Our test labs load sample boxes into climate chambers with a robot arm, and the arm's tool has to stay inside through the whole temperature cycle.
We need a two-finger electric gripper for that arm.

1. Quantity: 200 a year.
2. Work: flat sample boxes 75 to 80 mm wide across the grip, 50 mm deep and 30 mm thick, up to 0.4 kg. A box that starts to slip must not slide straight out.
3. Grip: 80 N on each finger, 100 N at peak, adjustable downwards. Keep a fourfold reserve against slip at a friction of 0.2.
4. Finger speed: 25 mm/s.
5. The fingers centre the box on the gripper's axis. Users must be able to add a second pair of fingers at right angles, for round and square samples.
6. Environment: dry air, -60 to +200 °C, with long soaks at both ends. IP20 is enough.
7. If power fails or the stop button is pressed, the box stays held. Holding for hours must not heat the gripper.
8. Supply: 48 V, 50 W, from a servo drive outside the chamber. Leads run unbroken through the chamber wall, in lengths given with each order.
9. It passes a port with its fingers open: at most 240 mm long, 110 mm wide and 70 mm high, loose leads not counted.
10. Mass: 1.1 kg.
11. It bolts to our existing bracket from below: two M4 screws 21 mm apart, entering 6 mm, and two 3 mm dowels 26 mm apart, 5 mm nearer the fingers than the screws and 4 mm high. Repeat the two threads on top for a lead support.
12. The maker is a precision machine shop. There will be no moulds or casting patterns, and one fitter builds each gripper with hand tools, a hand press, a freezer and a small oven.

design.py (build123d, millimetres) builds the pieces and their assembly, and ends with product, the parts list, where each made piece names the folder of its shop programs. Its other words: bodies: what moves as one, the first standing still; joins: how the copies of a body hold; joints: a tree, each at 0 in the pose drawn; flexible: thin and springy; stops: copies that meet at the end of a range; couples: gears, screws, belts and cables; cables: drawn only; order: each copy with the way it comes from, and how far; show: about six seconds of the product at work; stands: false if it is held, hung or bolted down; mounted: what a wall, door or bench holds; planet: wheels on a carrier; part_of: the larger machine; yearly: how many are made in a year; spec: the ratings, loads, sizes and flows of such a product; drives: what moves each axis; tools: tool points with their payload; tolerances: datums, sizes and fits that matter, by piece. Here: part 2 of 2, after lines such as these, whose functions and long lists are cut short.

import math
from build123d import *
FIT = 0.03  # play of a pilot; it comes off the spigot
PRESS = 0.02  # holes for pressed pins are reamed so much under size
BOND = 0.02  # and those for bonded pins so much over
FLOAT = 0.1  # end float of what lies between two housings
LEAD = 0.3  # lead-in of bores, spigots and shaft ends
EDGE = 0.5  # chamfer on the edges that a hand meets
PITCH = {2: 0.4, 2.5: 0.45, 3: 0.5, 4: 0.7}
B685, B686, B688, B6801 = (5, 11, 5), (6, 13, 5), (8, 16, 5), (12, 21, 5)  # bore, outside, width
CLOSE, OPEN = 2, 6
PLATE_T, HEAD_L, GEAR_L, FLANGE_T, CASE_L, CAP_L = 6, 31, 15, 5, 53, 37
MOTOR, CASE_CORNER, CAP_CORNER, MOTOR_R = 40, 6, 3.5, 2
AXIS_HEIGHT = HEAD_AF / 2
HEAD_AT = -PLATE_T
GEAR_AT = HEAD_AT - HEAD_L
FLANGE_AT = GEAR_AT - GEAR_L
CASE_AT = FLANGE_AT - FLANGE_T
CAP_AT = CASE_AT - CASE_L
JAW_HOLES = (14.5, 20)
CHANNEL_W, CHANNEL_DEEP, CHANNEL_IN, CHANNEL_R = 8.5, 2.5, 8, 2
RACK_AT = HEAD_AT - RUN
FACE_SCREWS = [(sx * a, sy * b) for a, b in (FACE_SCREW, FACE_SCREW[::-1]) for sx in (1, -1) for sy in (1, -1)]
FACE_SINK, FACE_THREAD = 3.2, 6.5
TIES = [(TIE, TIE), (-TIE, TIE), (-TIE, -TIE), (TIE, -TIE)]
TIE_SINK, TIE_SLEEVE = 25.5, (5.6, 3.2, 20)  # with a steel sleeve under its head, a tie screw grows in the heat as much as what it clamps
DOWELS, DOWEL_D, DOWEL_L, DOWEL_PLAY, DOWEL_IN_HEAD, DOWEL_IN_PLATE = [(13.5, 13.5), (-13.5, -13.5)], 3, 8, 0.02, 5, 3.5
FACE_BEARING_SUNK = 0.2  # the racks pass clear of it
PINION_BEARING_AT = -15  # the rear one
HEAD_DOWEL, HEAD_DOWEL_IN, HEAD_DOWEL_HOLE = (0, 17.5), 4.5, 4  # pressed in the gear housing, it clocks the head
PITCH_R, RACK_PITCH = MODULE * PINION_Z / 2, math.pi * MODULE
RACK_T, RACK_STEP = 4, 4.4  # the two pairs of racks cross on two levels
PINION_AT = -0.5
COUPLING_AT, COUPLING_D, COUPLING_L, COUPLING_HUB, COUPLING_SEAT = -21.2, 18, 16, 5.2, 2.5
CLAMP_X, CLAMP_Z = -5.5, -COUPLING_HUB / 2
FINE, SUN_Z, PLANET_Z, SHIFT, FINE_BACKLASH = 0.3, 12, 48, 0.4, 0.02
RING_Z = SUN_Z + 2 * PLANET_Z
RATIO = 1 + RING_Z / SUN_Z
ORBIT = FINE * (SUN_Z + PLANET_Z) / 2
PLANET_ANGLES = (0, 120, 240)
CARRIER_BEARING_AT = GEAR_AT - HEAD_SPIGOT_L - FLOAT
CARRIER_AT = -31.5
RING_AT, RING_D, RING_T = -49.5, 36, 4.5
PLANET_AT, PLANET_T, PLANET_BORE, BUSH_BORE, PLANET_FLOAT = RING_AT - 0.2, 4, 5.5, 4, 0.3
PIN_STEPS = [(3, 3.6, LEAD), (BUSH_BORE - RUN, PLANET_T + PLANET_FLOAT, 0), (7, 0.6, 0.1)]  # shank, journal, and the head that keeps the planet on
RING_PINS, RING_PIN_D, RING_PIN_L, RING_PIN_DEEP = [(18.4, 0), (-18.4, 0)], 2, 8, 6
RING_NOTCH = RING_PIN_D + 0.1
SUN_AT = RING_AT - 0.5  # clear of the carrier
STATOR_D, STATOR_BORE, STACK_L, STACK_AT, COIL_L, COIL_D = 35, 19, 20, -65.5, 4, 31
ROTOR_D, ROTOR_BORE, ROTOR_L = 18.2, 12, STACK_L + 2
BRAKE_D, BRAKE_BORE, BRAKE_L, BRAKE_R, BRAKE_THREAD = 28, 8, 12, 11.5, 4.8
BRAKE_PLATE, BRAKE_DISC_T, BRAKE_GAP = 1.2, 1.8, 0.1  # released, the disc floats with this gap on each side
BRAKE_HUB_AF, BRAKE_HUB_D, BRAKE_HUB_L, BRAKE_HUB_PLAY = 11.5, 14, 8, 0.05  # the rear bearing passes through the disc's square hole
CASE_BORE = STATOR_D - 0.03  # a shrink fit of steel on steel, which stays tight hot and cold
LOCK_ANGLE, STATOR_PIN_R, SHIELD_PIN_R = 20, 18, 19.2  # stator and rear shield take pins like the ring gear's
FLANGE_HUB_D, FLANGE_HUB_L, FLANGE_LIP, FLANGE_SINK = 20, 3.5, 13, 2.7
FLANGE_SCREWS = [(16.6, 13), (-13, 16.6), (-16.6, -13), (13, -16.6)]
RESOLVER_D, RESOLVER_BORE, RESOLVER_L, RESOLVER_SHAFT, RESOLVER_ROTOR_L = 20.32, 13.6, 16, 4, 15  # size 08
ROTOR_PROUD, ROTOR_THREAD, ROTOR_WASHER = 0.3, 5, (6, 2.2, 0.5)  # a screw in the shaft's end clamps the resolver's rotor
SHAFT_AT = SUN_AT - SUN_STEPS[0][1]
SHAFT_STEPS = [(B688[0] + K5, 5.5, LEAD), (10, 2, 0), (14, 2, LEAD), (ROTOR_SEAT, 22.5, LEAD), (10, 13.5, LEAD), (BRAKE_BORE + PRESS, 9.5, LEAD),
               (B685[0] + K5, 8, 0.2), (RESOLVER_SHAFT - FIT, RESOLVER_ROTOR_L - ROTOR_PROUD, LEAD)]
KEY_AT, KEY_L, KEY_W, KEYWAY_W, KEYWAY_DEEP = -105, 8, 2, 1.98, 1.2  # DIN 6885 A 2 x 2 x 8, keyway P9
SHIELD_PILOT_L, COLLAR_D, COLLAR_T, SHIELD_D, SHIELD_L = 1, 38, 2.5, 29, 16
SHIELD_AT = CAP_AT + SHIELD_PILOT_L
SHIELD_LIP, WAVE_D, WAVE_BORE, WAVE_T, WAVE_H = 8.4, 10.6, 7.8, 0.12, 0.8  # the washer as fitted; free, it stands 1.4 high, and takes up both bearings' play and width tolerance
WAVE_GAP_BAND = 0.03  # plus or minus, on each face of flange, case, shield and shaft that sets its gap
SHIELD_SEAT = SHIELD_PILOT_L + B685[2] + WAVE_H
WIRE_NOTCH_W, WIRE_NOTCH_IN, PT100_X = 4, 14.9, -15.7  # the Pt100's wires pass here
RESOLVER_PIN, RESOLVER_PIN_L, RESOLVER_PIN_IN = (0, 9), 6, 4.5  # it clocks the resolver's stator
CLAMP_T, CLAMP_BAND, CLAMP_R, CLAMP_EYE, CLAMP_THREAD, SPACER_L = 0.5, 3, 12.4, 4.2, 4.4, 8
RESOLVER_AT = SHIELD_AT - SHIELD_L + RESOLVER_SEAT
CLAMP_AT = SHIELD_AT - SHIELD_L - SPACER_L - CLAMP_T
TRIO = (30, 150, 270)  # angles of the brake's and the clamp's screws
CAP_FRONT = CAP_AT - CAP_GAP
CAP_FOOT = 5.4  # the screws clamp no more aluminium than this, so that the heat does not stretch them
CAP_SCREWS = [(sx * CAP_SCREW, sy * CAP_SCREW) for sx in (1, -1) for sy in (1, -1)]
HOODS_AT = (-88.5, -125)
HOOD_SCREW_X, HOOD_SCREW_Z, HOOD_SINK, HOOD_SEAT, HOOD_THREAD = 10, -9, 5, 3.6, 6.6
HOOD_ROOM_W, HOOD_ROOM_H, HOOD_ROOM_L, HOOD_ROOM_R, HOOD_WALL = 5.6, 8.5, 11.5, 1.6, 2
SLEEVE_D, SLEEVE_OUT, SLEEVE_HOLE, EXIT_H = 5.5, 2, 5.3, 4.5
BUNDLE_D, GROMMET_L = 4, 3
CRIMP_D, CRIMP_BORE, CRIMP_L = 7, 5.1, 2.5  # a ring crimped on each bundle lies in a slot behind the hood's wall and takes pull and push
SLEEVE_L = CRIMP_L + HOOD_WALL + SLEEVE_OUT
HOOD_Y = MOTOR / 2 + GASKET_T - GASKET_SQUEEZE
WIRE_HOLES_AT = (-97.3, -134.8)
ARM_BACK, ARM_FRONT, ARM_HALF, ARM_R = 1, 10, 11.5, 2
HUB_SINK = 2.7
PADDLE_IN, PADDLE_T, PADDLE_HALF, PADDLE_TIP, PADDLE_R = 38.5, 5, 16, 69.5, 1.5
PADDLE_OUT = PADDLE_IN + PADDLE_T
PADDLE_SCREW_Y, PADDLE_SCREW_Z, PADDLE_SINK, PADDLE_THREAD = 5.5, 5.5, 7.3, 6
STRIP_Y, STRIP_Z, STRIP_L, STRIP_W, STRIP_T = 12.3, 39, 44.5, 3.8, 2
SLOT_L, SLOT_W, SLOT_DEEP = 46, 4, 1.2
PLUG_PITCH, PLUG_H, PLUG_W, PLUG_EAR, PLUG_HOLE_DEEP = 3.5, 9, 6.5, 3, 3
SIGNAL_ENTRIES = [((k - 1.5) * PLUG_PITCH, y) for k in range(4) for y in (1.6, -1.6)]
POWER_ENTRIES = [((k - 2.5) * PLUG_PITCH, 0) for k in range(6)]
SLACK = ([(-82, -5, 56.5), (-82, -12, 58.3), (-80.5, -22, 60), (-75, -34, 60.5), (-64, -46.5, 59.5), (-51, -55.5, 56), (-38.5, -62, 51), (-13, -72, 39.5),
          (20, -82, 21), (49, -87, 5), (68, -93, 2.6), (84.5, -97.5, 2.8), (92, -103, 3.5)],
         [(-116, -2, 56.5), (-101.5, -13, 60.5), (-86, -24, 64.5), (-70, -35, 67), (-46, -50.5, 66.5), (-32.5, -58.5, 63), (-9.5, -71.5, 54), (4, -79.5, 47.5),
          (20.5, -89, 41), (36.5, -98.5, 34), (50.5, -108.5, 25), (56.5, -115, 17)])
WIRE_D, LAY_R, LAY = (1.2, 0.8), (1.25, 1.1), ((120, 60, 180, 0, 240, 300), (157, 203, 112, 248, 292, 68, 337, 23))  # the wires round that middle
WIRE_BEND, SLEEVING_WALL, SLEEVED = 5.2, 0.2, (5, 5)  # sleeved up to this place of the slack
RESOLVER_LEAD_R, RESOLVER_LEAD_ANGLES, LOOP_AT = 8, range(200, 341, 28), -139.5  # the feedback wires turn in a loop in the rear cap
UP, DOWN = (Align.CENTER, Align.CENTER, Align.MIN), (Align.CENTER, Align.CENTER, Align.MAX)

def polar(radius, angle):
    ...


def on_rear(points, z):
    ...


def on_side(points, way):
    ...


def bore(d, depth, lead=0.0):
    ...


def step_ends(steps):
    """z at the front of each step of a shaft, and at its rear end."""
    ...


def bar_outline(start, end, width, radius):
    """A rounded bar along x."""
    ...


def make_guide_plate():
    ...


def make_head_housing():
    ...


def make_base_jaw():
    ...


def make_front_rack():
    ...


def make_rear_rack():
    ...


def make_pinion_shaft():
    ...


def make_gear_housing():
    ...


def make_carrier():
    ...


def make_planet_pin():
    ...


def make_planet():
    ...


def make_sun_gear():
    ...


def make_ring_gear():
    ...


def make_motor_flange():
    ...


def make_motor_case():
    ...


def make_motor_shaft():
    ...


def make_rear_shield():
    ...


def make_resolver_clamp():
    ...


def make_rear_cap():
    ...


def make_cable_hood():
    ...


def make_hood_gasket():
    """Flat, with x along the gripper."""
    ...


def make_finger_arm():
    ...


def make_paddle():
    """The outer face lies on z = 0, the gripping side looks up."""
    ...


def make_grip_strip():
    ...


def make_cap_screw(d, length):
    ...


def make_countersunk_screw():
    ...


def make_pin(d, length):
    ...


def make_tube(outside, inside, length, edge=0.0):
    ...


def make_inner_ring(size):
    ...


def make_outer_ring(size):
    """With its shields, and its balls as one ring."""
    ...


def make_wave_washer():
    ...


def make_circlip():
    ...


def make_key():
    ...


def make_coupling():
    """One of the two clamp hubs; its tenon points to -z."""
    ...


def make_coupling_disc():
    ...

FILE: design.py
def make_stator_stack():
    with BuildPart() as stack:
        add(make_tube(STATOR_D, STATOR_BORE, STACK_L, 0.3))
        with PolarLocations(STATOR_BORE / 2, 12):
            Box(2.4, 1.2, STACK_L, align=UP, mode=Mode.SUBTRACT)  # slot mouths
        with Locations(polar(STATOR_PIN_R, LOCK_ANGLE)):
            Cylinder(RING_NOTCH / 2, STACK_L, align=UP, mode=Mode.SUBTRACT)  # key groove
    return stack.part


def make_stator_windings():
    with BuildPart() as windings:
        with Locations((0, 0, -COIL_L), (0, 0, STACK_L)):
            add(make_tube(COIL_D, STATOR_BORE + 2.6, COIL_L, 0.8))
        with Locations((0, 0, -COIL_L), (0, 0, STACK_L + COIL_L)):
            with PolarLocations((COIL_D + STATOR_BORE) / 4, 12, start_angle=15):
                Box(8, 0.6, 1.5 * COIL_L, mode=Mode.SUBTRACT)  # between the coils
    return windings.part


def make_magnet_rotor():
    with BuildPart() as rotor:
        add(make_tube(ROTOR_D, ROTOR_BORE, ROTOR_L, 0.3))
        with PolarLocations(ROTOR_D / 2, 10):
            Box(3, 0.5, ROTOR_L, align=UP, mode=Mode.SUBTRACT)  # between the magnets
    return rotor.part


def make_pt100():
    with BuildPart() as sensor:
        Box(2.3, 3, 1.2, align=DOWN)
    return sensor.part


def make_brake_body():
    """Friction flange, sleeves, armature and coil, as released."""
    screws = [polar(BRAKE_R, a) for a in TRIO]
    armature = BRAKE_PLATE + BRAKE_DISC_T + 2 * BRAKE_GAP
    with BuildPart() as body:
        Cylinder(BRAKE_D / 2, BRAKE_PLATE, align=UP)
        with Locations((0, 0, armature)):
            Cylinder(BRAKE_D / 2 - 0.3, 1.8, align=UP)
        with Locations((0, 0, armature + 1.8)):
            Cylinder(BRAKE_D / 2, BRAKE_L - armature - 1.8, align=UP)
        chamfer(body.edges().group_by(Axis.Z)[-1], LEAD)
        with Locations(*screws):
            Cylinder(1.7, BRAKE_L, align=UP)
        with Locations((0, 0, BRAKE_L)):
            bore(BRAKE_HUB_D + 0.5, BRAKE_L, LEAD)
            with Locations(*screws):
                bore(2.2, BRAKE_L)
    return body.part


def brake_hub_outline(play=0.0):
    """A square with a corner on +y."""
    with BuildSketch() as outline:
        Rectangle(BRAKE_HUB_AF + play, BRAKE_HUB_AF + play, rotation=45)
        Circle((BRAKE_HUB_D + play) / 2, mode=Mode.INTERSECT)
    return outline.sketch


def make_brake_disc():
    """It slides on the hub."""
    with BuildPart() as disc:
        with BuildSketch():
            Circle(9)
            add(brake_hub_outline(BRAKE_HUB_PLAY), mode=Mode.SUBTRACT)
        extrude(amount=BRAKE_DISC_T)
    return disc.part


def make_brake_hub():
    with BuildPart() as hub:
        extrude(brake_hub_outline(), amount=BRAKE_HUB_L, dir=(0, 0, -1))
        chamfer(hub.edges().group_by(Axis.Z)[0], EDGE)
        bore(BRAKE_BORE, BRAKE_HUB_L, LEAD)
        Box(KEY_W + PRESS, BRAKE_BORE / 2 + 1, BRAKE_HUB_L, align=(Align.CENTER, Align.MIN, Align.MAX), mode=Mode.SUBTRACT)
    return hub.part


def make_resolver_stator():
    with BuildPart() as stator:
        add(make_tube(RESOLVER_D, RESOLVER_BORE, RESOLVER_L, 0.2))
        with BuildSketch(Plane.XY.offset(RESOLVER_L)):
            add(bar_outline(RESOLVER_PIN[1] - RING_PIN_D / 2 - FLOAT, RESOLVER_D, RING_PIN_D + FIT, RING_PIN_D).rotate(Axis.Z, 90))  # locating notch
        extrude(amount=RESOLVER_PIN_IN - RESOLVER_PIN_L - 0.5, mode=Mode.SUBTRACT)
    return stator.part


def make_motor_grommet():
    """Its flange bears on z = 0."""
    with BuildPart() as grommet:
        Cylinder(3.5, 0.8, align=DOWN)
        Cylinder(SLEEVE_D / 2, GROMMET_L, align=UP)
        fillet(grommet.edges().group_by(Axis.Z)[-1], 0.5)
        Cylinder(BUNDLE_D / 2, 2 * GROMMET_L, mode=Mode.SUBTRACT)
    return grommet.part


def make_plug(entries):
    """Wires enter from +z; it plugs in towards -z, where a rib keys it."""
    length = 2 * entries[-1][0] + PLUG_PITCH + 1.5
    with BuildPart() as plug:
        with Locations((0, 0, 3)):
            Box(length, PLUG_W, PLUG_H - 3, align=UP)
            chamfer(plug.edges().group_by(Axis.Z)[-1], EDGE)
            Box(length + 2 * PLUG_EAR, 4.6, 4.5, align=UP)  # screw flanges
        Box(length - 1, PLUG_W - 1.5, 3, align=UP)
        with Locations((PLUG_PITCH, PLUG_W / 2 - 0.75)):
            Box(1, 1.5, 3, align=UP)
        with Locations(*[(side * (length + PLUG_EAR) / 2, 0, 7.5) for side in (1, -1)]):
            bore(2.5, 1.5)
            Cylinder(1.1, 1.5, align=DOWN)  # a captive slotted screw in each flange
            Box(0.4, 2.4, 0.6, align=DOWN, mode=Mode.SUBTRACT)
        with Locations(*[(x, y, PLUG_H) for x, y in entries]):
            bore(2, PLUG_HOLE_DEEP)
        with Locations(*on_rear(entries, 0)):
            bore(1.2, 2.5)
    return plug.part


# ---- Places

GRIPPER = Location(Plane((0, 0, AXIS_HEIGHT), x_dir=(0, 1, 0), z_dir=(1, 0, 0)))
BACK, TOP = Rot(180, 0, 0), Location(on_side([(0, 0, 0)], (0, 1, 0))[0])
JAW_ANGLES = {"far": 0, "near": 180, "upper": 90, "lower": 270}
FINGERS, BARE = (0, 180), (90, 270)
PADDLE_PLACE = Location(on_side([(PADDLE_OUT, 0, 0)], (-1, 0, 0))[0])
SIGNAL_PLUG = Pos(59.3, -114.8, 0) * Rot(0, 0, 10)
POWER_PLUG = Pos(112, -124, PLUG_W / 2) * Rot(0, 0, 45) * Rot(-90, 0, 0)  # it lies at the end of its slack


def at(z, x=0.0, y=0.0, turn=0.0):
    return GRIPPER * Rot(0, 0, turn) * Pos(x, y, z)


def point(z, x=0.0, y=0.0):
    return [z, x, AXIS_HEIGHT + y]


# ---- Wires

def lead(d, finish, stops):
    return {"d": d, "finish": finish, "through": [["frame", [round(v, 2) for v in Vector(p)], [round(v, 3) for v in Vector(way).normalized()]] for p, way in stops]}


def bundle(hood):
    """Places and headings of a bundle's middle: up through the grommet, forward out of the hood, and along its slack."""
    rise, height = WIRE_HOLES_AT[hood], HOOD_Y + EXIT_H
    inside = [(point(rise, 0, height - WIRE_BEND), (0, 0, 1)), (point(rise + WIRE_BEND, 0, height), (1, 0, 0)),
              (point(HOODS_AT[hood] + SLEEVE_OUT, 0, height), (1, 0, 0))]
    places = [Vector(p) for p in (inside[-1][0], *SLACK[hood])]
    ways = [(b - a).normalized() + (c - b).normalized() for a, b, c in zip(places, places[1:], places[2:])] + [places[-1] - places[-2]]
    return [(Vector(p), Vector(way)) for p, way in inside] + [(p, way.normalized()) for p, way in zip(places[1:], ways)]


def strand(middle, radius, angle):
    """One wire of a bundle; where it rises from the motor, angle runs from +y towards the head."""
    side, before, stops = Vector(*polar(radius, 90 - angle), 0), middle[0][1], []
    for p, way in middle:
        side, before = side - (before + way) * side.dot(way) / (1 + before.dot(way)), way
        stops.append((p + side, way))
    return stops


def make_sleeving(hood):
    """Thin tube over a bundle; it runs through the lead sleeve along +x, and leaves its tip at the origin."""
    middle = bundle(hood)[2:3 + SLEEVED[hood]]
    with BuildPart() as sleeving:
        with BuildLine():
            Spline(*[p - middle[0][0] for p, _ in middle], tangents=[way for _, way in middle])
        with BuildSketch(Plane.YZ) as section:
            Circle(BUNDLE_D / 2 + SLEEVING_WALL)
            Circle(BUNDLE_D / 2, mode=Mode.SUBTRACT)
        sweep()
        extrude(section.sketch, amount=-SLEEVE_L)
    return sleeving.part


def make_sealant(hood):
    """Fills the sleeving round the wires, back from the lead sleeve's tip; their PTFE is etched there, so that it bonds."""
    middle = bundle(hood)
    with BuildPart() as sealant:
        with BuildSketch(Plane.YZ):
            Circle((BUNDLE_D - BOND) / 2)
            with Locations(*[tuple(strand(middle, LAY_R[hood], angle)[2][0] - middle[2][0])[1:] for angle in LAY[hood]]):
                Circle(WIRE_D[hood] / 2, mode=Mode.SUBTRACT)
        extrude(amount=-SLEEVE_L)
    return sealant.part


def into(plug, entry, reach):
    way = (plug * Pos(0, 0, -1)).position - plug.position
    return [((plug * Pos(*entry, PLUG_H + z)).position, way) for z in (reach, -PLUG_HOLE_DEEP)]


def wiring():
    aft, up = (-1, 0, 0), (0, 0, 1)
    coils = STACK_AT - STACK_L - COIL_L
    power, signal = ([(Vector(point(z, 0, MOTOR / 2 - GROMMET_L)), Vector(up)), *bundle(hood)] for hood, z in enumerate(WIRE_HOLES_AT))
    wires = []
    brake = WIRE_HOLES_AT[0] - 1.1
    starts = [("red", point(coils, -0.7, 12), aft), ("black", point(coils, 0.7, 12), aft), ("light grey", point(coils, -2, 12), aft),
              ("dark green", point(coils, 2, 12), aft), ("dark grey", point(brake, -0.6, BRAKE_D / 2), up),
              ("white", point(brake, 0.6, BRAKE_D / 2), up)]  # U, V, W, the stack's earth, brake + and -
    for (colour, start, way), angle, entry in zip(starts, LAY[0], POWER_ENTRIES):
        wires.append(lead(WIRE_D[0], f"{colour} plastic", [(start, way), *strand(power, LAY_R[0], angle), *into(POWER_PLUG, entry, 1)]))
    runs = [[(point(coils - 1.2, -13, y), aft), (point(SHIELD_AT + BRAKE_L, PT100_X, y), aft), (point(CLAMP_AT, PT100_X, y), aft),
             (point(LOOP_AT - 2 * y, -10, 4), (0, 1, 0.6))] for y in (0.5, -0.5)]  # the Pt100's pair, then the resolver's six
    for x, y in (polar(RESOLVER_LEAD_R, a) for a in RESOLVER_LEAD_ANGLES):
        runs.append([(point(RESOLVER_AT - RESOLVER_L, x, y), aft), (point(LOOP_AT, 0.8 * x, y + 6), (0, -0.05 * x, 1))])
    colours = ("yellow", "red", "yellow", "black", "brown", "red", "yellow", "orange")
    for run, angle, colour, entry in zip(runs, LAY[1], colours, SIGNAL_ENTRIES):
        wires.append(lead(WIRE_D[1], f"{colour} plastic", [*run, *strand(signal, LAY_R[1], angle), *into(SIGNAL_PLUG, entry, 0)]))
    return wires


if __name__ == "__main__":
    jaw, front_rack, rear_rack, planet, hood, gasket = make_base_jaw(), make_front_rack(), make_rear_rack(), make_planet(), make_cable_hood(), make_hood_gasket()
    arm, paddle, strip, grommet, coupling = make_finger_arm(), make_paddle(), make_grip_strip(), make_motor_grommet(), make_coupling()
    inner_686, outer_686, countersunk = make_inner_ring(B686), make_outer_ring(B686), make_countersunk_screw()
    bush, spacer, tie_sleeve = make_tube(PLANET_BORE, BUSH_BORE, PLANET_T, 0.15), make_tube(4, 2.2, SPACER_L), make_tube(*TIE_SLEEVE, 0.1)
    sleeve, crimp = make_tube(SLEEVE_D, BUNDLE_D + 2 * SLEEVING_WALL + BOND, SLEEVE_L), make_tube(CRIMP_D, CRIMP_BORE, CRIMP_L, 0.2)
    planet_pin, dowel, ring_pin = make_planet_pin(), make_pin(DOWEL_D, DOWEL_L), make_pin(RING_PIN_D, RING_PIN_L)
    screw = {size: make_cap_screw(*size) for size in ((3, 8), (3, 45), (2.5, 6), (2.5, 8), (2.5, 10), (2, 5), (2, 8), (2, 12), (2, 16))}
    pinion_bearings = (FACE_BEARING_SUNK - PLATE_T, PINION_BEARING_AT - B686[2])
    hubs = (at(COUPLING_AT), at(COUPLING_AT - COUPLING_L) * Rot(0, 180, 0))
    shoulders = [SHAFT_AT + z for z in step_ends(SHAFT_STEPS)]
    rotor_end = shoulders[-2] - RESOLVER_ROTOR_L
    assembly = Compound(children=[
        at(GEAR_AT) * make_gear_housing(),  # Gear housing-1
        at(HEAD_AT) * make_head_housing(),  # Head housing-1
        at(0) * make_guide_plate(),  # Guide plate-1
        *[at(HEAD_AT - DOWEL_IN_HEAD, x, y) * dowel for x, y in DOWELS],  # Plate dowel
        *[at(-FACE_SINK, x, y) * screw[3, 8] for x, y in FACE_SCREWS],  # Face screw
        at(GEAR_AT - HEAD_DOWEL_IN, *HEAD_DOWEL) * dowel,  # Head dowel-1
        *[at(HEAD_AT - TIE_SINK, x, y) * tie_sleeve for x, y in TIES],  # Tie sleeve
        *[at(HEAD_AT - TIE_SINK + TIE_SLEEVE[2], x, y) * screw[3, 45] for x, y in TIES],  # Tie screw
        *[at(0, turn=a) * jaw for a in JAW_ANGLES.values()],  # Base jaw
        *[at(RACK_AT, turn=a) * front_rack for a in FINGERS],  # Front rack
        *[at(RACK_AT, turn=a) * rear_rack for a in BARE],  # Rear rack
        *[at(RACK_AT - RACK_T, x, turn=a) * BACK * screw[2.5, 6] for a in FINGERS for x in JAW_HOLES],  # Front rack screw
        *[at(RACK_AT - RACK_STEP - RACK_T, x, turn=a) * BACK * screw[2.5, 10] for a in BARE for x in JAW_HOLES],  # Rear rack screw
        *[at(0, turn=a) * arm for a in FINGERS],  # Finger arm
        *[at(ARM_FRONT - HUB_SINK, x, turn=a) * screw[2.5, 10] for a in FINGERS for x in JAW_HOLES],  # Hub screw
        *[at(0, turn=a) * PADDLE_PLACE * paddle for a in FINGERS],  # Paddle
        *[at(0, turn=a) * PADDLE_PLACE * Pos(PADDLE_SCREW_Z, y, 0.29) * BACK * countersunk for a in FINGERS for y in (PADDLE_SCREW_Y, -PADDLE_SCREW_Y)],  # Paddle screw
        *[at(0, turn=a) * PADDLE_PLACE * Pos(STRIP_Z, y, PADDLE_T - SLOT_DEEP) * strip for a in FINGERS for y in (STRIP_Y, -STRIP_Y)],  # Grip strip
        at(PINION_AT) * make_pinion_shaft(),  # Pinion shaft-1
        *[at(z) * inner_686 for z in pinion_bearings],  # Pinion bearing inner ring
        *[at(z) * outer_686 for z in pinion_bearings],  # Pinion bearing outer ring
        *[hub * coupling for hub in hubs],  # Coupling
        at(COUPLING_AT - COUPLING_L + COUPLING_HUB) * make_coupling_disc(),  # Coupling disc-1
        *[hub * Pos(CLAMP_X, COUPLING_SEAT, CLAMP_Z) * TOP * screw[2.5, 8] for hub in hubs],  # Clamp screw
        at(CARRIER_AT) * make_carrier(),  # Carrier-1
        at(CARRIER_BEARING_AT - B6801[2]) * make_inner_ring(B6801),  # Carrier bearing inner ring-1
        at(CARRIER_BEARING_AT - B6801[2]) * make_outer_ring(B6801),  # Carrier bearing outer ring-1
        at(CARRIER_BEARING_AT) * make_circlip(),  # Circlip-1
        *[at(RING_AT + PIN_STEPS[0][1], ORBIT, turn=a) * planet_pin for a in PLANET_ANGLES],  # Planet pin
        *[at(PLANET_AT, ORBIT, turn=a) * Rot(0, 0, 180 / PLANET_Z) * planet for a in PLANET_ANGLES],  # Planet
        *[at(PLANET_AT - PLANET_T, ORBIT, turn=a) * bush for a in PLANET_ANGLES],  # Planet bush
        at(RING_AT) * make_ring_gear(),  # Ring gear-1
        *[at(FLANGE_AT + RING_PIN_DEEP - RING_PIN_L, x, y) * ring_pin for x, y in RING_PINS],  # Ring pin
        at(SUN_AT) * make_sun_gear(),  # Sun gear-1
        at(FLANGE_AT) * make_motor_flange(),  # Motor flange-1
        *[at(FLANGE_AT - FLANGE_SINK, x, y) * screw[2.5, 8] for x, y in FLANGE_SCREWS],  # Flange screw
        at(CASE_AT) * make_motor_case(),  # Motor case-1
        at(STACK_AT - RING_PIN_L, STATOR_PIN_R, turn=LOCK_ANGLE) * ring_pin,  # Stator pin-1
        at(CAP_AT + RING_PIN_DEEP - RING_PIN_L, SHIELD_PIN_R, turn=LOCK_ANGLE) * ring_pin,  # Shield pin-1
        at(STACK_AT - STACK_L) * make_stator_stack(),  # Stator stack-1
        at(STACK_AT - STACK_L) * make_stator_windings(),  # Stator windings-1
        at(STACK_AT - STACK_L - COIL_L, -13) * make_pt100(),  # Winding sensor-1
        at(SHAFT_AT) * make_motor_shaft(),  # Motor shaft-1
        at(shoulders[3] - ROTOR_L) * make_magnet_rotor(),  # Magnet rotor-1
        at(CASE_AT - FLANGE_HUB_L) * make_inner_ring(B688),  # Front motor bearing inner ring-1
        at(CASE_AT - FLANGE_HUB_L) * make_outer_ring(B688),  # Front motor bearing outer ring-1
        at(CAP_AT - B685[2]) * make_inner_ring(B685),  # Rear motor bearing inner ring-1
        at(CAP_AT - B685[2]) * make_outer_ring(B685),  # Rear motor bearing outer ring-1
        at(SHIELD_AT - SHIELD_SEAT) * make_wave_washer(),  # Wave washer-1
        at(SHIELD_AT) * make_rear_shield(),  # Rear shield-1
        at(SHIELD_AT) * make_brake_body(),  # Brake body-1
        at(SHIELD_AT + BRAKE_PLATE + BRAKE_GAP) * make_brake_disc(),  # Brake disc-1
        at(shoulders[5]) * make_brake_hub(),  # Brake hub-1
        at(KEY_AT, 0, SHAFT_STEPS[5][0] / 2 - KEYWAY_DEEP) * TOP * make_key(),  # Brake key-1
        *[at(SHIELD_AT + BRAKE_L, BRAKE_R, turn=a) * screw[2, 16] for a in TRIO],  # Brake screw
        at(RESOLVER_AT + RESOLVER_PIN_IN - RESOLVER_PIN_L, *RESOLVER_PIN) * make_pin(RING_PIN_D, RESOLVER_PIN_L),  # Resolver pin-1
        at(RESOLVER_AT - RESOLVER_L) * make_resolver_stator(),  # Resolver stator-1
        at(rotor_end) * make_tube(RESOLVER_BORE - 0.6, RESOLVER_SHAFT, RESOLVER_ROTOR_L, 0.1),  # Resolver rotor-1
        at(rotor_end - ROTOR_WASHER[2]) * make_tube(*ROTOR_WASHER),  # Rotor washer-1
        at(rotor_end - ROTOR_WASHER[2]) * BACK * screw[2, 5],  # Rotor screw-1
        *[at(CLAMP_AT + CLAMP_T, CLAMP_R, turn=a) * spacer for a in TRIO],  # Resolver spacer
        at(CLAMP_AT) * make_resolver_clamp(),  # Resolver clamp-1
        *[at(CLAMP_AT, CLAMP_R, turn=a) * BACK * screw[2, 12] for a in TRIO],  # Resolver screw
        at(CAP_FRONT) * make_rear_cap(),  # Rear cap-1
        *[at(CAP_FRONT - CAP_FOOT, x, y) * BACK * screw[2.5, 10] for x, y in CAP_SCREWS],  # Cap screw
        *[at(z, 0, MOTOR / 2) * TOP * gasket for z in HOODS_AT],  # Hood gasket
        *[at(z, 0, HOOD_Y) * hood for z in HOODS_AT],  # Cable hood
        *[at(z - HOOD_WALL - CRIMP_L, 0, HOOD_Y + EXIT_H) * sleeve for z in HOODS_AT],  # Lead sleeve
        *[at(z - HOOD_WALL - CRIMP_L, 0, HOOD_Y + EXIT_H) * crimp for z in HOODS_AT],  # Crimp ring
        *[at(z, 0, MOTOR / 2) * TOP * BACK * grommet for z in WIRE_HOLES_AT],  # Motor grommet
        *[at(z + HOOD_SCREW_Z, x, HOOD_Y + HOOD_SEAT) * TOP * screw[2, 8] for z in HOODS_AT for x in (HOOD_SCREW_X, -HOOD_SCREW_X)],  # Hood screw
        Pos(bundle(0)[2][0]) * make_sealant(0),  # Power sealant-1
        Pos(bundle(1)[2][0]) * make_sealant(1),  # Feedback sealant-1
        Pos(bundle(0)[2][0]) * make_sleeving(0),  # Power sleeving-1
        Pos(bundle(1)[2][0]) * make_sleeving(1),  # Feedback sleeving-1
        SIGNAL_PLUG * make_plug(SIGNAL_ENTRIES),  # Feedback plug-1
        POWER_PLUG * make_plug(POWER_ENTRIES),  # Power plug-1
    ])


def copies(name, *numbers):
    return [f"{name}-{n}" for n in numbers]


def made(name, material, finish, **more):
    return {name: {"folder": name.lower().replace(" ", "_"), "material": material, "finish": finish, **more}}


def bearing(name, size):
    return {f"{name} {ring} ring": {"bought": f"BEARING {size}", "material": BEARING_GRADE, "finish": "stainless steel"} for ring in ("inner", "outer")}


def rings(name, number=1):
    return [f"{name} inner ring-{number}", f"{name} outer ring-{number}"]


def held(*faces):
    """Ring-shaped faces that set the wave washer's gap, each by its two diameters and its z."""
    return {"features": [{"at": [0, (inside + outside) / 4, z], "place": WAVE_GAP_BAND} for inside, outside, z in faces]}


def put(names, way, travel):
    return {"put": [names] if isinstance(names, str) else names, "from": way, "travel": travel}


ALUMINIUM, HARD_STEEL = "aluminium 6061-T6", "stainless steel 420"
BEARING_GRADE = "stainless steel 440C, stabilised for 250 C, C4 play, steel cage, PFPE grease"
FORE, AFT, ABOVE = [1, 0, 0], [-1, 0, 0], [0, 0, 1]
MOTOR_KIT = "frameless servo motor 35 x 20, bore 12, 48 V 50 W, 0.16 N m, 1.5 A, samarium-cobalt, key groove, polyimide insulation, -60 to +250 C"
BRAKE = "spring-applied brake 0.16 N m, 24 V 5.5 W, square hub, bore 8, 28 x 12, polyimide insulation, sintered linings, -60 to +250 C"
RESOLVER = "frameless brushless resolver size 08, 7 V 10 kHz, bore 4, locating notch, PTFE flying leads, -60 to +250 C"
COUPLING = "all-metal Oldham clamp coupling 18 x 16, D-bores 6 x 5.5, 4 N m rated"
JAW_WAYS = {"far": [0, 1, 0], "near": [0, -1, 0], "upper": [0, 0, 1], "lower": [0, 0, -1]}
TRAVEL = math.radians(PITCH_R)  # mm of jaw for each degree of the pinion
MOTOR_RATED, MOTOR_AMPS, GRIP_AMPS, EFFICIENCY = 0.16, 1.5, 1.2, 0.6  # N m; A; gears and guides together
PEAK_GRIP = round(MOTOR_RATED * RATIO * EFFICIENCY / (PITCH_R / 1000) / 2)  # 100 N on each of two fingers
GRIP = round(PEAK_GRIP * GRIP_AMPS / MOTOR_AMPS)  # 80 N


def finger(n, way):
    pair = (2 * n - 1, 2 * n)
    return [{"group": f"finger {n}", "steps": [{"put": [f"Finger arm-{n}"]}, put(f"Paddle-{n}", way, 10), put(copies("Paddle screw", *pair), way, 15),
                                              put(copies("Grip strip", *pair), [-v for v in way], 6)]},
            put(f"@finger {n}", FORE, 15), put(copies("Hub screw", *pair), FORE, 15)]


def lead_out(n, bundle_name):
    return [{"group": f"lead {n}", "steps": [{"put": [f"Lead sleeve-{n}"]}, {"put": [f"{bundle_name} sleeving-1"], "in_place": "threaded"},
                                            {"put": [f"{bundle_name} sealant-1"], "in_place": "poured"}, put(f"Crimp ring-{n}", AFT, 5)]},
            put(f"Hood gasket-{n}", ABOVE, 10), put(f"@lead {n}", ABOVE, 15), put(f"Cable hood-{n}", ABOVE, 15), put(copies("Hood screw", 2 * n - 1, 2 * n), ABOVE, 20)]


product = {
    "name": "High and low temperature electric gripper",
    "yearly": 200,
    "pieces": {
        **made("Gear housing", ALUMINIUM, "#a9aaa3 anodised aluminium"),
        **made("Head housing", ALUMINIUM, "#a2a29c anodised aluminium"),
        **made("Guide plate", HARD_STEEL, "#9a9a95 matt stainless steel"),
        **made("Base jaw", HARD_STEEL, "#b0b1ab matt stainless steel"),
        **made("Front rack", HARD_STEEL, "stainless steel"),
        **made("Rear rack", HARD_STEEL, "stainless steel"),
        **made("Pinion shaft", HARD_STEEL, "stainless steel"),
        **made("Finger arm", ALUMINIUM, "#b8bab5 anodised aluminium"),
        **made("Paddle", ALUMINIUM, "#b8bab5 anodised aluminium"),
        **made("Grip strip", "silicone", "#555655 rubber"),
        **made("Carrier", HARD_STEEL, "stainless steel"),
        **made("Planet pin", HARD_STEEL, "stainless steel"),
        **made("Planet", HARD_STEEL, "stainless steel"),
        **made("Sun gear", HARD_STEEL, "stainless steel"),
        **made("Ring gear", HARD_STEEL, "stainless steel"),
        **made("Motor flange", HARD_STEEL, "#b3b4ad matt stainless steel"),
        **made("Motor case", HARD_STEEL, "#8d8b90 matt stainless steel"),
        **made("Motor shaft", HARD_STEEL, "stainless steel"),
        **made("Rear shield", HARD_STEEL, "stainless steel"),
        **made("Resolver clamp", "stainless spring steel 301", "stainless steel", flexible=True),
        **made("Rear cap", ALUMINIUM, "#929096 anodised aluminium"),
        **made("Cable hood", ALUMINIUM, "#707372 anodised aluminium"),
        **made("Hood gasket", "silicone", "black rubber"),
        "Stator stack": {"bought": MOTOR_KIT, "material": "laminated silicon steel", "finish": "steel", "grams": 98},
        "Stator windings": {"bought": MOTOR_KIT, "material": "copper, potted", "finish": "copper", "grams": 25},
        "Magnet rotor": {"bought": MOTOR_KIT, "material": "steel ring with samarium-cobalt magnets", "finish": "nickel", "grams": 25},
        "Winding sensor": {"bought": "Pt100 thin-film temperature sensor 2.3 x 3", "material": "ceramic", "finish": "white", "grams": 0.03},
        "Brake body": {"bought": BRAKE, "material": "mild steel S235", "finish": "nickel", "grams": 35},
        "Brake disc": {"bought": BRAKE, "material": "steel with sintered bronze linings", "finish": "bronze", "grams": 2},
        "Brake hub": {"bought": BRAKE, "material": "stainless steel 420", "finish": "stainless steel", "grams": 4.5},
        "Resolver stator": {"bought": RESOLVER, "material": "steel and copper", "finish": "steel", "grams": 20},
        "Resolver rotor": {"bought": RESOLVER, "material": "steel and copper", "finish": "copper", "grams": 12},
        "Coupling": {"bought": COUPLING, "material": HARD_STEEL, "finish": "stainless steel", "grams": 9,
                     "threads": [{"male": False, "d": 2.5, "pitch": PITCH[2.5], "from": [CLAMP_X, -0.4, CLAMP_Z], "to": [CLAMP_X, -6.5, CLAMP_Z]}]},
        "Coupling disc": {"bought": COUPLING, "material": "phosphor bronze", "finish": "bronze", "grams": 8},
        # The gears, the coupling and the racks' faces run in PFPE grease
        **bearing("Pinion bearing", 686), **bearing("Carrier bearing", 6801), **bearing("Front motor bearing", 688), **bearing("Rear motor bearing", 685),
        "Wave washer": {"bought": "wave spring washer for bearing 685, 10.6 x 7.8 x 0.12, 10 N, free height 1.4", "material": "stainless spring steel 17-7PH", "finish": "bright steel", "grams": 0.04,
                        "flexible": True},
        "Circlip": {"bought": "shaft circlip DIN 471 12 x 1, groove 11.5 x 1.1", "material": "spring steel", "finish": "blackened spring steel", "grams": 0.496, "flexible": True},
        "Planet bush": {"bought": "wrapped composite bush 4 x 5.5 x 4", "material": "mild steel strip with sintered bronze and PTFE lining", "finish": "tin-plated steel", "grams": 0.34},
        **{name: {"bought": "hardened dowel pin 3 m6 x 8, steel, ISO 8734", "material": "hardened steel, 60 HRC", "finish": "ground steel", "grams": 0.44}
           for name in ("Plate dowel", "Head dowel")},
        "Resolver pin": {"bought": "hardened dowel pin 2 m6 x 6, steel, ISO 8734", "material": "hardened steel, 60 HRC", "finish": "ground steel", "grams": 0.15},
        **{name: {"bought": "hardened dowel pin 2 m6 x 8, steel, ISO 8734", "material": "hardened steel, 60 HRC", "finish": "ground steel", "grams": 0.2}
           for name in ("Ring pin", "Stator pin", "Shield pin")},
        "Brake key": {"bought": "parallel key DIN6885 A 2 x 2 x 8, steel C45", "material": "steel C45", "finish": "bright steel", "grams": 0.24},
        "Resolver spacer": {"bought": "round steel spacer M2 x 8, plain, outside 4", "material": HARD_STEEL, "finish": "stainless steel", "grams": 0.55},
        "Tie sleeve": {"bought": "round steel spacer M3 x 20, plain, outside 5.6", "material": HARD_STEEL, "finish": "stainless steel", "grams": 2.6},
        "Rotor washer": {"bought": "large washer M2, 2.2 x 6 x 0.5", "material": "stainless steel 304", "finish": "stainless steel", "grams": 0.1},
        "Crimp ring": {"bought": "plain crimp ring for 5.5 cable, 2.5 long", "material": "stainless steel 304", "finish": "stainless steel", "grams": 0.35},
        "Lead sleeve": {"bought": "silicone cable sleeve 4.4 x 5.5 x 6.5", "material": "silicone", "finish": "#d9d6c8 rubber", "grams": 0.06},
        "Motor grommet": {"bought": "flanged silicone cable sleeve 4 x 5.5", "material": "silicone", "finish": "#d9d6c8 rubber", "grams": 0.06},
        **{name: {"bought": "silicone sleeving 4 x 0.2, translucent, cut to length", "material": "silicone", "finish": "#c3c6b8 rubber", "grams": grams}
           for name, grams in (("Power sleeving", 0.18), ("Feedback sleeving", 0.29))},
        **{name: {"bought": "silicone sealant, 250 C", "material": "silicone", "finish": "#d9d6c8 rubber", "grams": 0.03} for name in ("Power sealant", "Feedback sealant")},
        "Feedback plug": {"bought": "keyed terminal plug with screw flanges, 2 x 4 poles, 3.5 mm, 160 V 8 A", "material": "PA6", "finish": "#3d8a52 plastic", "grams": 4},
        "Power plug": {"bought": "keyed terminal plug with screw flanges, 6 poles, 3.5 mm, 160 V 8 A", "material": "PA6", "finish": "#3d8a52 plastic", "grams": 5},
        # Screws that clamp aluminium are A2-70; those that clamp steel are martensitic, and grow with it.
        # All are set with high-temperature thread locker, which is not listed under joins
        **{name: {"bought": size, "finish": "stainless steel"} for name, size in {
            "Tie screw": "ISO4762 M3x45", "Hub screw": "ISO4762 M2.5x10", "Paddle screw": "ISO10642 M3x12", "Cap screw": "ISO4762 M2.5x10", "Hood screw": "ISO4762 M2x8"}.items()},
        **{name: {"bought": f"ISO4762 {size} C1-110", "finish": "stainless steel"} for name, size in {
            "Face screw": "M3x8", "Front rack screw": "M2.5x6", "Rear rack screw": "M2.5x10", "Clamp screw": "M2.5x8", "Flange screw": "M2.5x8",
            "Brake screw": "M2x16", "Resolver screw": "M2x12", "Rotor screw": "M2x5"}.items()},
    },

    "bodies": {
        "frame": ["Gear housing-1"],
        **{f"{side} jaw": [f"Base jaw-{n}", f"Front rack-{n}", f"Finger arm-{n}", f"Paddle-{n}",
                           *[copy for name in ("Front rack screw", "Hub screw", "Paddle screw", "Grip strip") for copy in copies(name, 2 * n - 1, 2 * n)]]
           for n, side in ((1, "far"), (2, "near"))},
        **{f"{side} jaw": [f"Base jaw-{n + 2}", f"Rear rack-{n}", *copies("Rear rack screw", 2 * n - 1, 2 * n)] for n, side in ((1, "upper"), (2, "lower"))},
        "output": ["Pinion shaft-1", *copies("Pinion bearing inner ring", 1, 2), *copies("Coupling", 1, 2), "Coupling disc-1", *copies("Clamp screw", 1, 2),
                   "Carrier-1", "Carrier bearing inner ring-1", "Circlip-1", *copies("Planet pin", 1, 2, 3)],
        **{f"planet {n}": [f"Planet-{n}", f"Planet bush-{n}"] for n in (1, 2, 3)},
        "rotor": ["Motor shaft-1", "Magnet rotor-1", "Sun gear-1", "Front motor bearing inner ring-1", "Rear motor bearing inner ring-1", "Brake disc-1",
                  "Brake hub-1", "Brake key-1", "Resolver rotor-1", "Rotor washer-1", "Rotor screw-1"],
    },
    # Strips, sleeving and the Pt100 are bonded on primer with neutral-cure silicone adhesive, and the captive pins with epoxy, both for -60 to +250 C.
    "joins": [
        *[[f"Plate dowel-{n}", "Head housing-1", "press"] for n in (1, 2)], ["Head dowel-1", "Gear housing-1", "press"],
        *[[f"Ring pin-{n}", "Gear housing-1", "glue"] for n in (1, 2)],
        *[[f"Planet pin-{n}", "Carrier-1", "press"] for n in (1, 2, 3)],
        *[[f"Planet bush-{n}", f"Planet-{n}", "press"] for n in (1, 2, 3)],  # sold oversize for an H7 bore and drawn as fitted
        *[[f"Grip strip-{n}", f"Paddle-{(n + 1) // 2}", "glue"] for n in (1, 2, 3, 4)],
        *[[f"Crimp ring-{n}", f"Lead sleeve-{n}", "crimp"] for n in (1, 2)],
        ["Motor grommet-1", "Motor case-1", "press"], ["Motor grommet-2", "Rear cap-1", "press"],
        ["Power sealant-1", "Power sleeving-1", "glue"], ["Feedback sealant-1", "Feedback sleeving-1", "glue"],
        ["Power sleeving-1", "Lead sleeve-1", "glue"], ["Feedback sleeving-1", "Lead sleeve-2", "glue"],
        ["Coupling-1", "Pinion shaft-1", "clamp"], ["Coupling-2", "Carrier-1", "clamp"],
        ["Pinion bearing inner ring-1", "Pinion shaft-1", "press"],  # the rear one slides, so that the guide plate lifts off with its racks in mesh
        ["Carrier bearing inner ring-1", "Carrier-1", "press"], ["Circlip-1", "Carrier-1", "snap"],
        ["Sun gear-1", "Motor shaft-1", "press"], ["Resolver pin-1", "Rear shield-1", "glue"],
        ["Magnet rotor-1", "Motor shaft-1", "press"],  # at 200 C it drops over the chilled shaft, down to the shoulder
        ["Front motor bearing inner ring-1", "Motor shaft-1", "press"], ["Rear motor bearing inner ring-1", "Motor shaft-1", "press"],
        ["Brake key-1", "Motor shaft-1", "press"], ["Brake hub-1", "Motor shaft-1", "press"],
        ["Stator pin-1", "Motor case-1", "glue"], ["Shield pin-1", "Motor case-1", "glue"], ["Winding sensor-1", "Stator windings-1", "glue"],
        ["Stator stack-1", "Motor case-1", "press"],  # it drops into the heated case
    ],
    "joints": [
        *[{"name": "grip" if side == "far" else f"{side} jaw", "type": "slide", "on": "frame", "moves": f"{side} jaw",
           "at": point(-CHANNEL_DEEP / 2, *polar(sum(JAW_HOLES) / 2, angle)), "axis": JAW_WAYS[side], "range": [-CLOSE, OPEN]} for side, angle in JAW_ANGLES.items()],
        {"name": "pinion", "type": "hinge", "on": "frame", "moves": "output", "at": point(PINION_BEARING_AT), "axis": FORE},
        *[{"name": f"planet {n}", "type": "hinge", "on": "output", "moves": f"planet {n}", "at": point(PLANET_AT - PLANET_T / 2, *polar(ORBIT, a)), "axis": FORE}
          for n, a in enumerate(PLANET_ANGLES, 1)],
        {"name": "motor", "type": "hinge", "on": "frame", "moves": "rotor", "at": point(STACK_AT - STACK_L / 2), "axis": FORE},
    ],
    "stops": [{"joint": "grip", "at": end, "between": ["Base jaw-1", "Guide plate-1"]} for end in (-CLOSE, OPEN)],
    # The motor turns the sun, the carrier the pinion, and that the racks; the couples are listed backwards from the jaw
    "couples": [
        {"follows": "pinion", "drive": "grip", "ratio": 1 / TRAVEL, "between": ["Pinion shaft-1", "Front rack-1"]},
        *[{"follows": f"{side} jaw", "drive": "pinion", "ratio": TRAVEL, "between": [copy, "Pinion shaft-1"]}
          for side, copy in (("near", "Front rack-2"), ("upper", "Rear rack-1"), ("lower", "Rear rack-2"))],
        *[{"follows": f"planet {n}", "drive": "pinion", "ratio": -RING_Z / PLANET_Z, "between": [f"Planet-{n}", "Ring gear-1"], "planet": True} for n in (1, 2, 3)],
        {"follows": "motor", "drive": "pinion", "ratio": RATIO, "between": ["Sun gear-1", "Planet-1"], "planet": True},
    ],
    "drives": [{"joint": "grip", "by": ["Stator stack-1", "Magnet rotor-1"], "rated": GRIP, "peak": PEAK_GRIP, "speed": 25, "brake": True}],  # the drive's current limit caps the peak
    "tools": [{"on": "Paddle-1", "at": point(STRIP_Z, PADDLE_IN + SLOT_DEEP - STRIP_T), "payload_kg": 0.4}],
    # Supply: the servo drive stands outside the chamber. The bundles run unbroken through the chamber's wall, so that the plugs (-40 to +105 C) stay outside too.
    #   48 V bus, 1.2 A for the rated grip, which the drive limits to the motor's 1.5 A: phases U, V, W and earth, 0.35 mm2, from the power plug
    #     through the front hood to the stator.
    #   0.23 A to lift and 0.12 A to hold, the drive's brake output, current-controlled from that bus (24 V cold, 44 V at 230 C): two wires from the power plug
    #     through the front hood to the brake's coil.
    #   7 V at 10 kHz, 60 mA, the drive's resolver port: the resolver's own excitation, sine and cosine leads, through the rear hood to the feedback plug.
    #   1 mA, the drive's temperature input: one pair by the same way, and on past the brake to the Pt100 on the winding.
    #   Motor and brake give 11 W at the rated grip: 230 C in a 200 C chamber. The drive trips at 240 C, and holds a long grip on the brake, with no current.
    #   The cell's stop button opens the drive's safe torque off and its brake output, so the brake closes and the grip stays.
    #   All wires have PTFE insulation. The three resolver pairs are twisted, and drawn lying straight
    "cables": wiring(),
    "order": [
        {"put": ["Gear housing-1"]},
        put(copies("Ring pin", 1, 2), AFT, 10), put("Head dowel-1", FORE, 10), put(rings("Carrier bearing"), FORE, 12),
        *[{"group": f"planet {n}", "steps": [{"put": [f"Planet-{n}"]}, put(f"Planet bush-{n}", FORE, 8), put(f"Planet pin-{n}", AFT, 12)]} for n in (1, 2, 3)],
        {"group": "carrier", "steps": [{"put": ["Carrier-1"]}, *[put(f"@planet {n}", AFT, 8) for n in (1, 2, 3)]]},
        # The ring is meshed with the captive planets in sight; turning the carrier then lets them find the sun as the motor is lowered on.
        put("@carrier", AFT, 25), put("Circlip-1", FORE, 12), put("Ring gear-1", AFT, 10),
        put([*copies("Coupling", 1, 2), "Coupling disc-1"], FORE, 10), put(copies("Clamp screw", 1, 2), ABOVE, 15),
        {"group": "rotor", "steps": [{"put": ["Motor shaft-1"]}, put("Magnet rotor-1", AFT, 75), put("Sun gear-1", FORE, 12), put("Brake key-1", ABOVE, 10),
                                     put("Brake hub-1", AFT, 40), put(rings("Front motor bearing"), FORE, 15), put(rings("Rear motor bearing"), AFT, 30)]},
        {"group": "shield", "steps": [{"put": ["Rear shield-1"]}, put("Resolver pin-1", AFT, 15), put("Wave washer-1", FORE, 10),
                                      put(["Brake body-1", "Brake disc-1"], FORE, 10), put(copies("Brake screw", 1, 2, 3), FORE, 20)]},
        {"group": "rotor screw", "steps": [{"put": ["Rotor screw-1"]}, put("Rotor washer-1", FORE, 8)]},
        {"group": "motor", "steps": [
            {"put": ["Motor case-1"]}, put("Stator pin-1", FORE, 20), put("Shield pin-1", AFT, 10),
            put("Motor flange-1", FORE, 12), put(copies("Flange screw", 1, 2, 3, 4), FORE, 15),
            put(["Stator stack-1", "Stator windings-1"], AFT, 55), put("Winding sensor-1", AFT, 25), put("@rotor", AFT, 65),
            # The shield slides over the rear bearing and the brake's hub, and comes off again the same way.
            put("@shield", AFT, 45), put(["Resolver stator-1", "Resolver rotor-1"], AFT, 20), put("@rotor screw", AFT, 10),
            put(copies("Resolver spacer", 1, 2, 3), AFT, 10), put("Resolver clamp-1", AFT, 10), put(copies("Resolver screw", 1, 2, 3), AFT, 15),
            put("Rear cap-1", AFT, 40), put(copies("Cap screw", 1, 2, 3, 4), AFT, 45), put(copies("Motor grommet", 1, 2), ABOVE, 10)]},
        put("@motor", AFT, 10),
        put("Head housing-1", FORE, 22), put(copies("Tie sleeve", 1, 2, 3, 4), FORE, 30), put(copies("Tie screw", 1, 2, 3, 4), FORE, 55),
        put(copies("Plate dowel", 1, 2), FORE, 10), put(rings("Pinion bearing", 2), FORE, 20),
        {"group": "pinion", "steps": [{"put": ["Pinion shaft-1"]}, put(rings("Pinion bearing", 1), FORE, 10)]},
        # Each rack is laid on its key and into the pinion in sight, with all jaws against their open stops: that times them.
        {"group": "jaws", "steps": [{"put": ["Guide plate-1"]}, put("@pinion", AFT, 10),
                                    put(copies("Base jaw", 1, 2, 3, 4), FORE, 12), put(copies("Front rack", 1, 2), AFT, 25),
                                    put(copies("Front rack screw", 1, 2, 3, 4), AFT, 12), put(copies("Rear rack", 1, 2), AFT, 25),
                                    put(copies("Rear rack screw", 1, 2, 3, 4), AFT, 16)]},
        put("@jaws", FORE, 25),  # sliding a jaw turns the pinion's flat into the coupling, whose front screw is then tightened through the key hole
        put(copies("Face screw", *range(1, 9)), FORE, 15),
        *finger(1, JAW_WAYS["far"]), *finger(2, JAW_WAYS["near"]),
        *lead_out(1, "Power"), *lead_out(2, "Feedback"),
        put(["Feedback plug-1", "Power plug-1"], ABOVE, 15),
    ],
    "show": [{"move": {"grip": OPEN}, "seconds": 1.2}, {"move": {"grip": -CLOSE}, "seconds": 1.6}, {"move": {"grip": OPEN}, "seconds": 1.6}, {"move": {"grip": 0}, "seconds": 1.6}],
    "tolerances": {
        "Motor flange": held((CASE_BORE, MOTOR, -FLANGE_T), (FLANGE_LIP, B688[1], B688[2] - FLANGE_T - FLANGE_HUB_L)),
        "Motor case": held((CASE_BORE, MOTOR, 0), (CASE_BORE, COLLAR_D, -CASE_L)),
        "Rear shield": held((CASE_BORE, COLLAR_D, -SHIELD_PILOT_L), (SHIELD_LIP, B685[1], -SHIELD_SEAT)),
        "Motor shaft": held((B688[0], SHAFT_STEPS[1][0], step_ends(SHAFT_STEPS)[1]), (B685[0], BRAKE_BORE, step_ends(SHAFT_STEPS)[6])),
    },
    "stands": False, "mounted": ["Gear housing-1"], "part_of": "robot arm in a climate chamber",
    "spec": {
        "grams": 1100,
        "volts": 48, "watts": 50, "ip": 20,  # a wire can reach the racks through the windows
        "loads": [{"on": "Paddle-1", "newtons": GRIP, "way": JAW_WAYS["far"], "at": point(STRIP_Z, PADDLE_IN)},
                  {"on": "Paddle-2", "newtons": GRIP, "way": JAW_WAYS["near"], "at": point(STRIP_Z, -PADDLE_IN)}],
    },
}
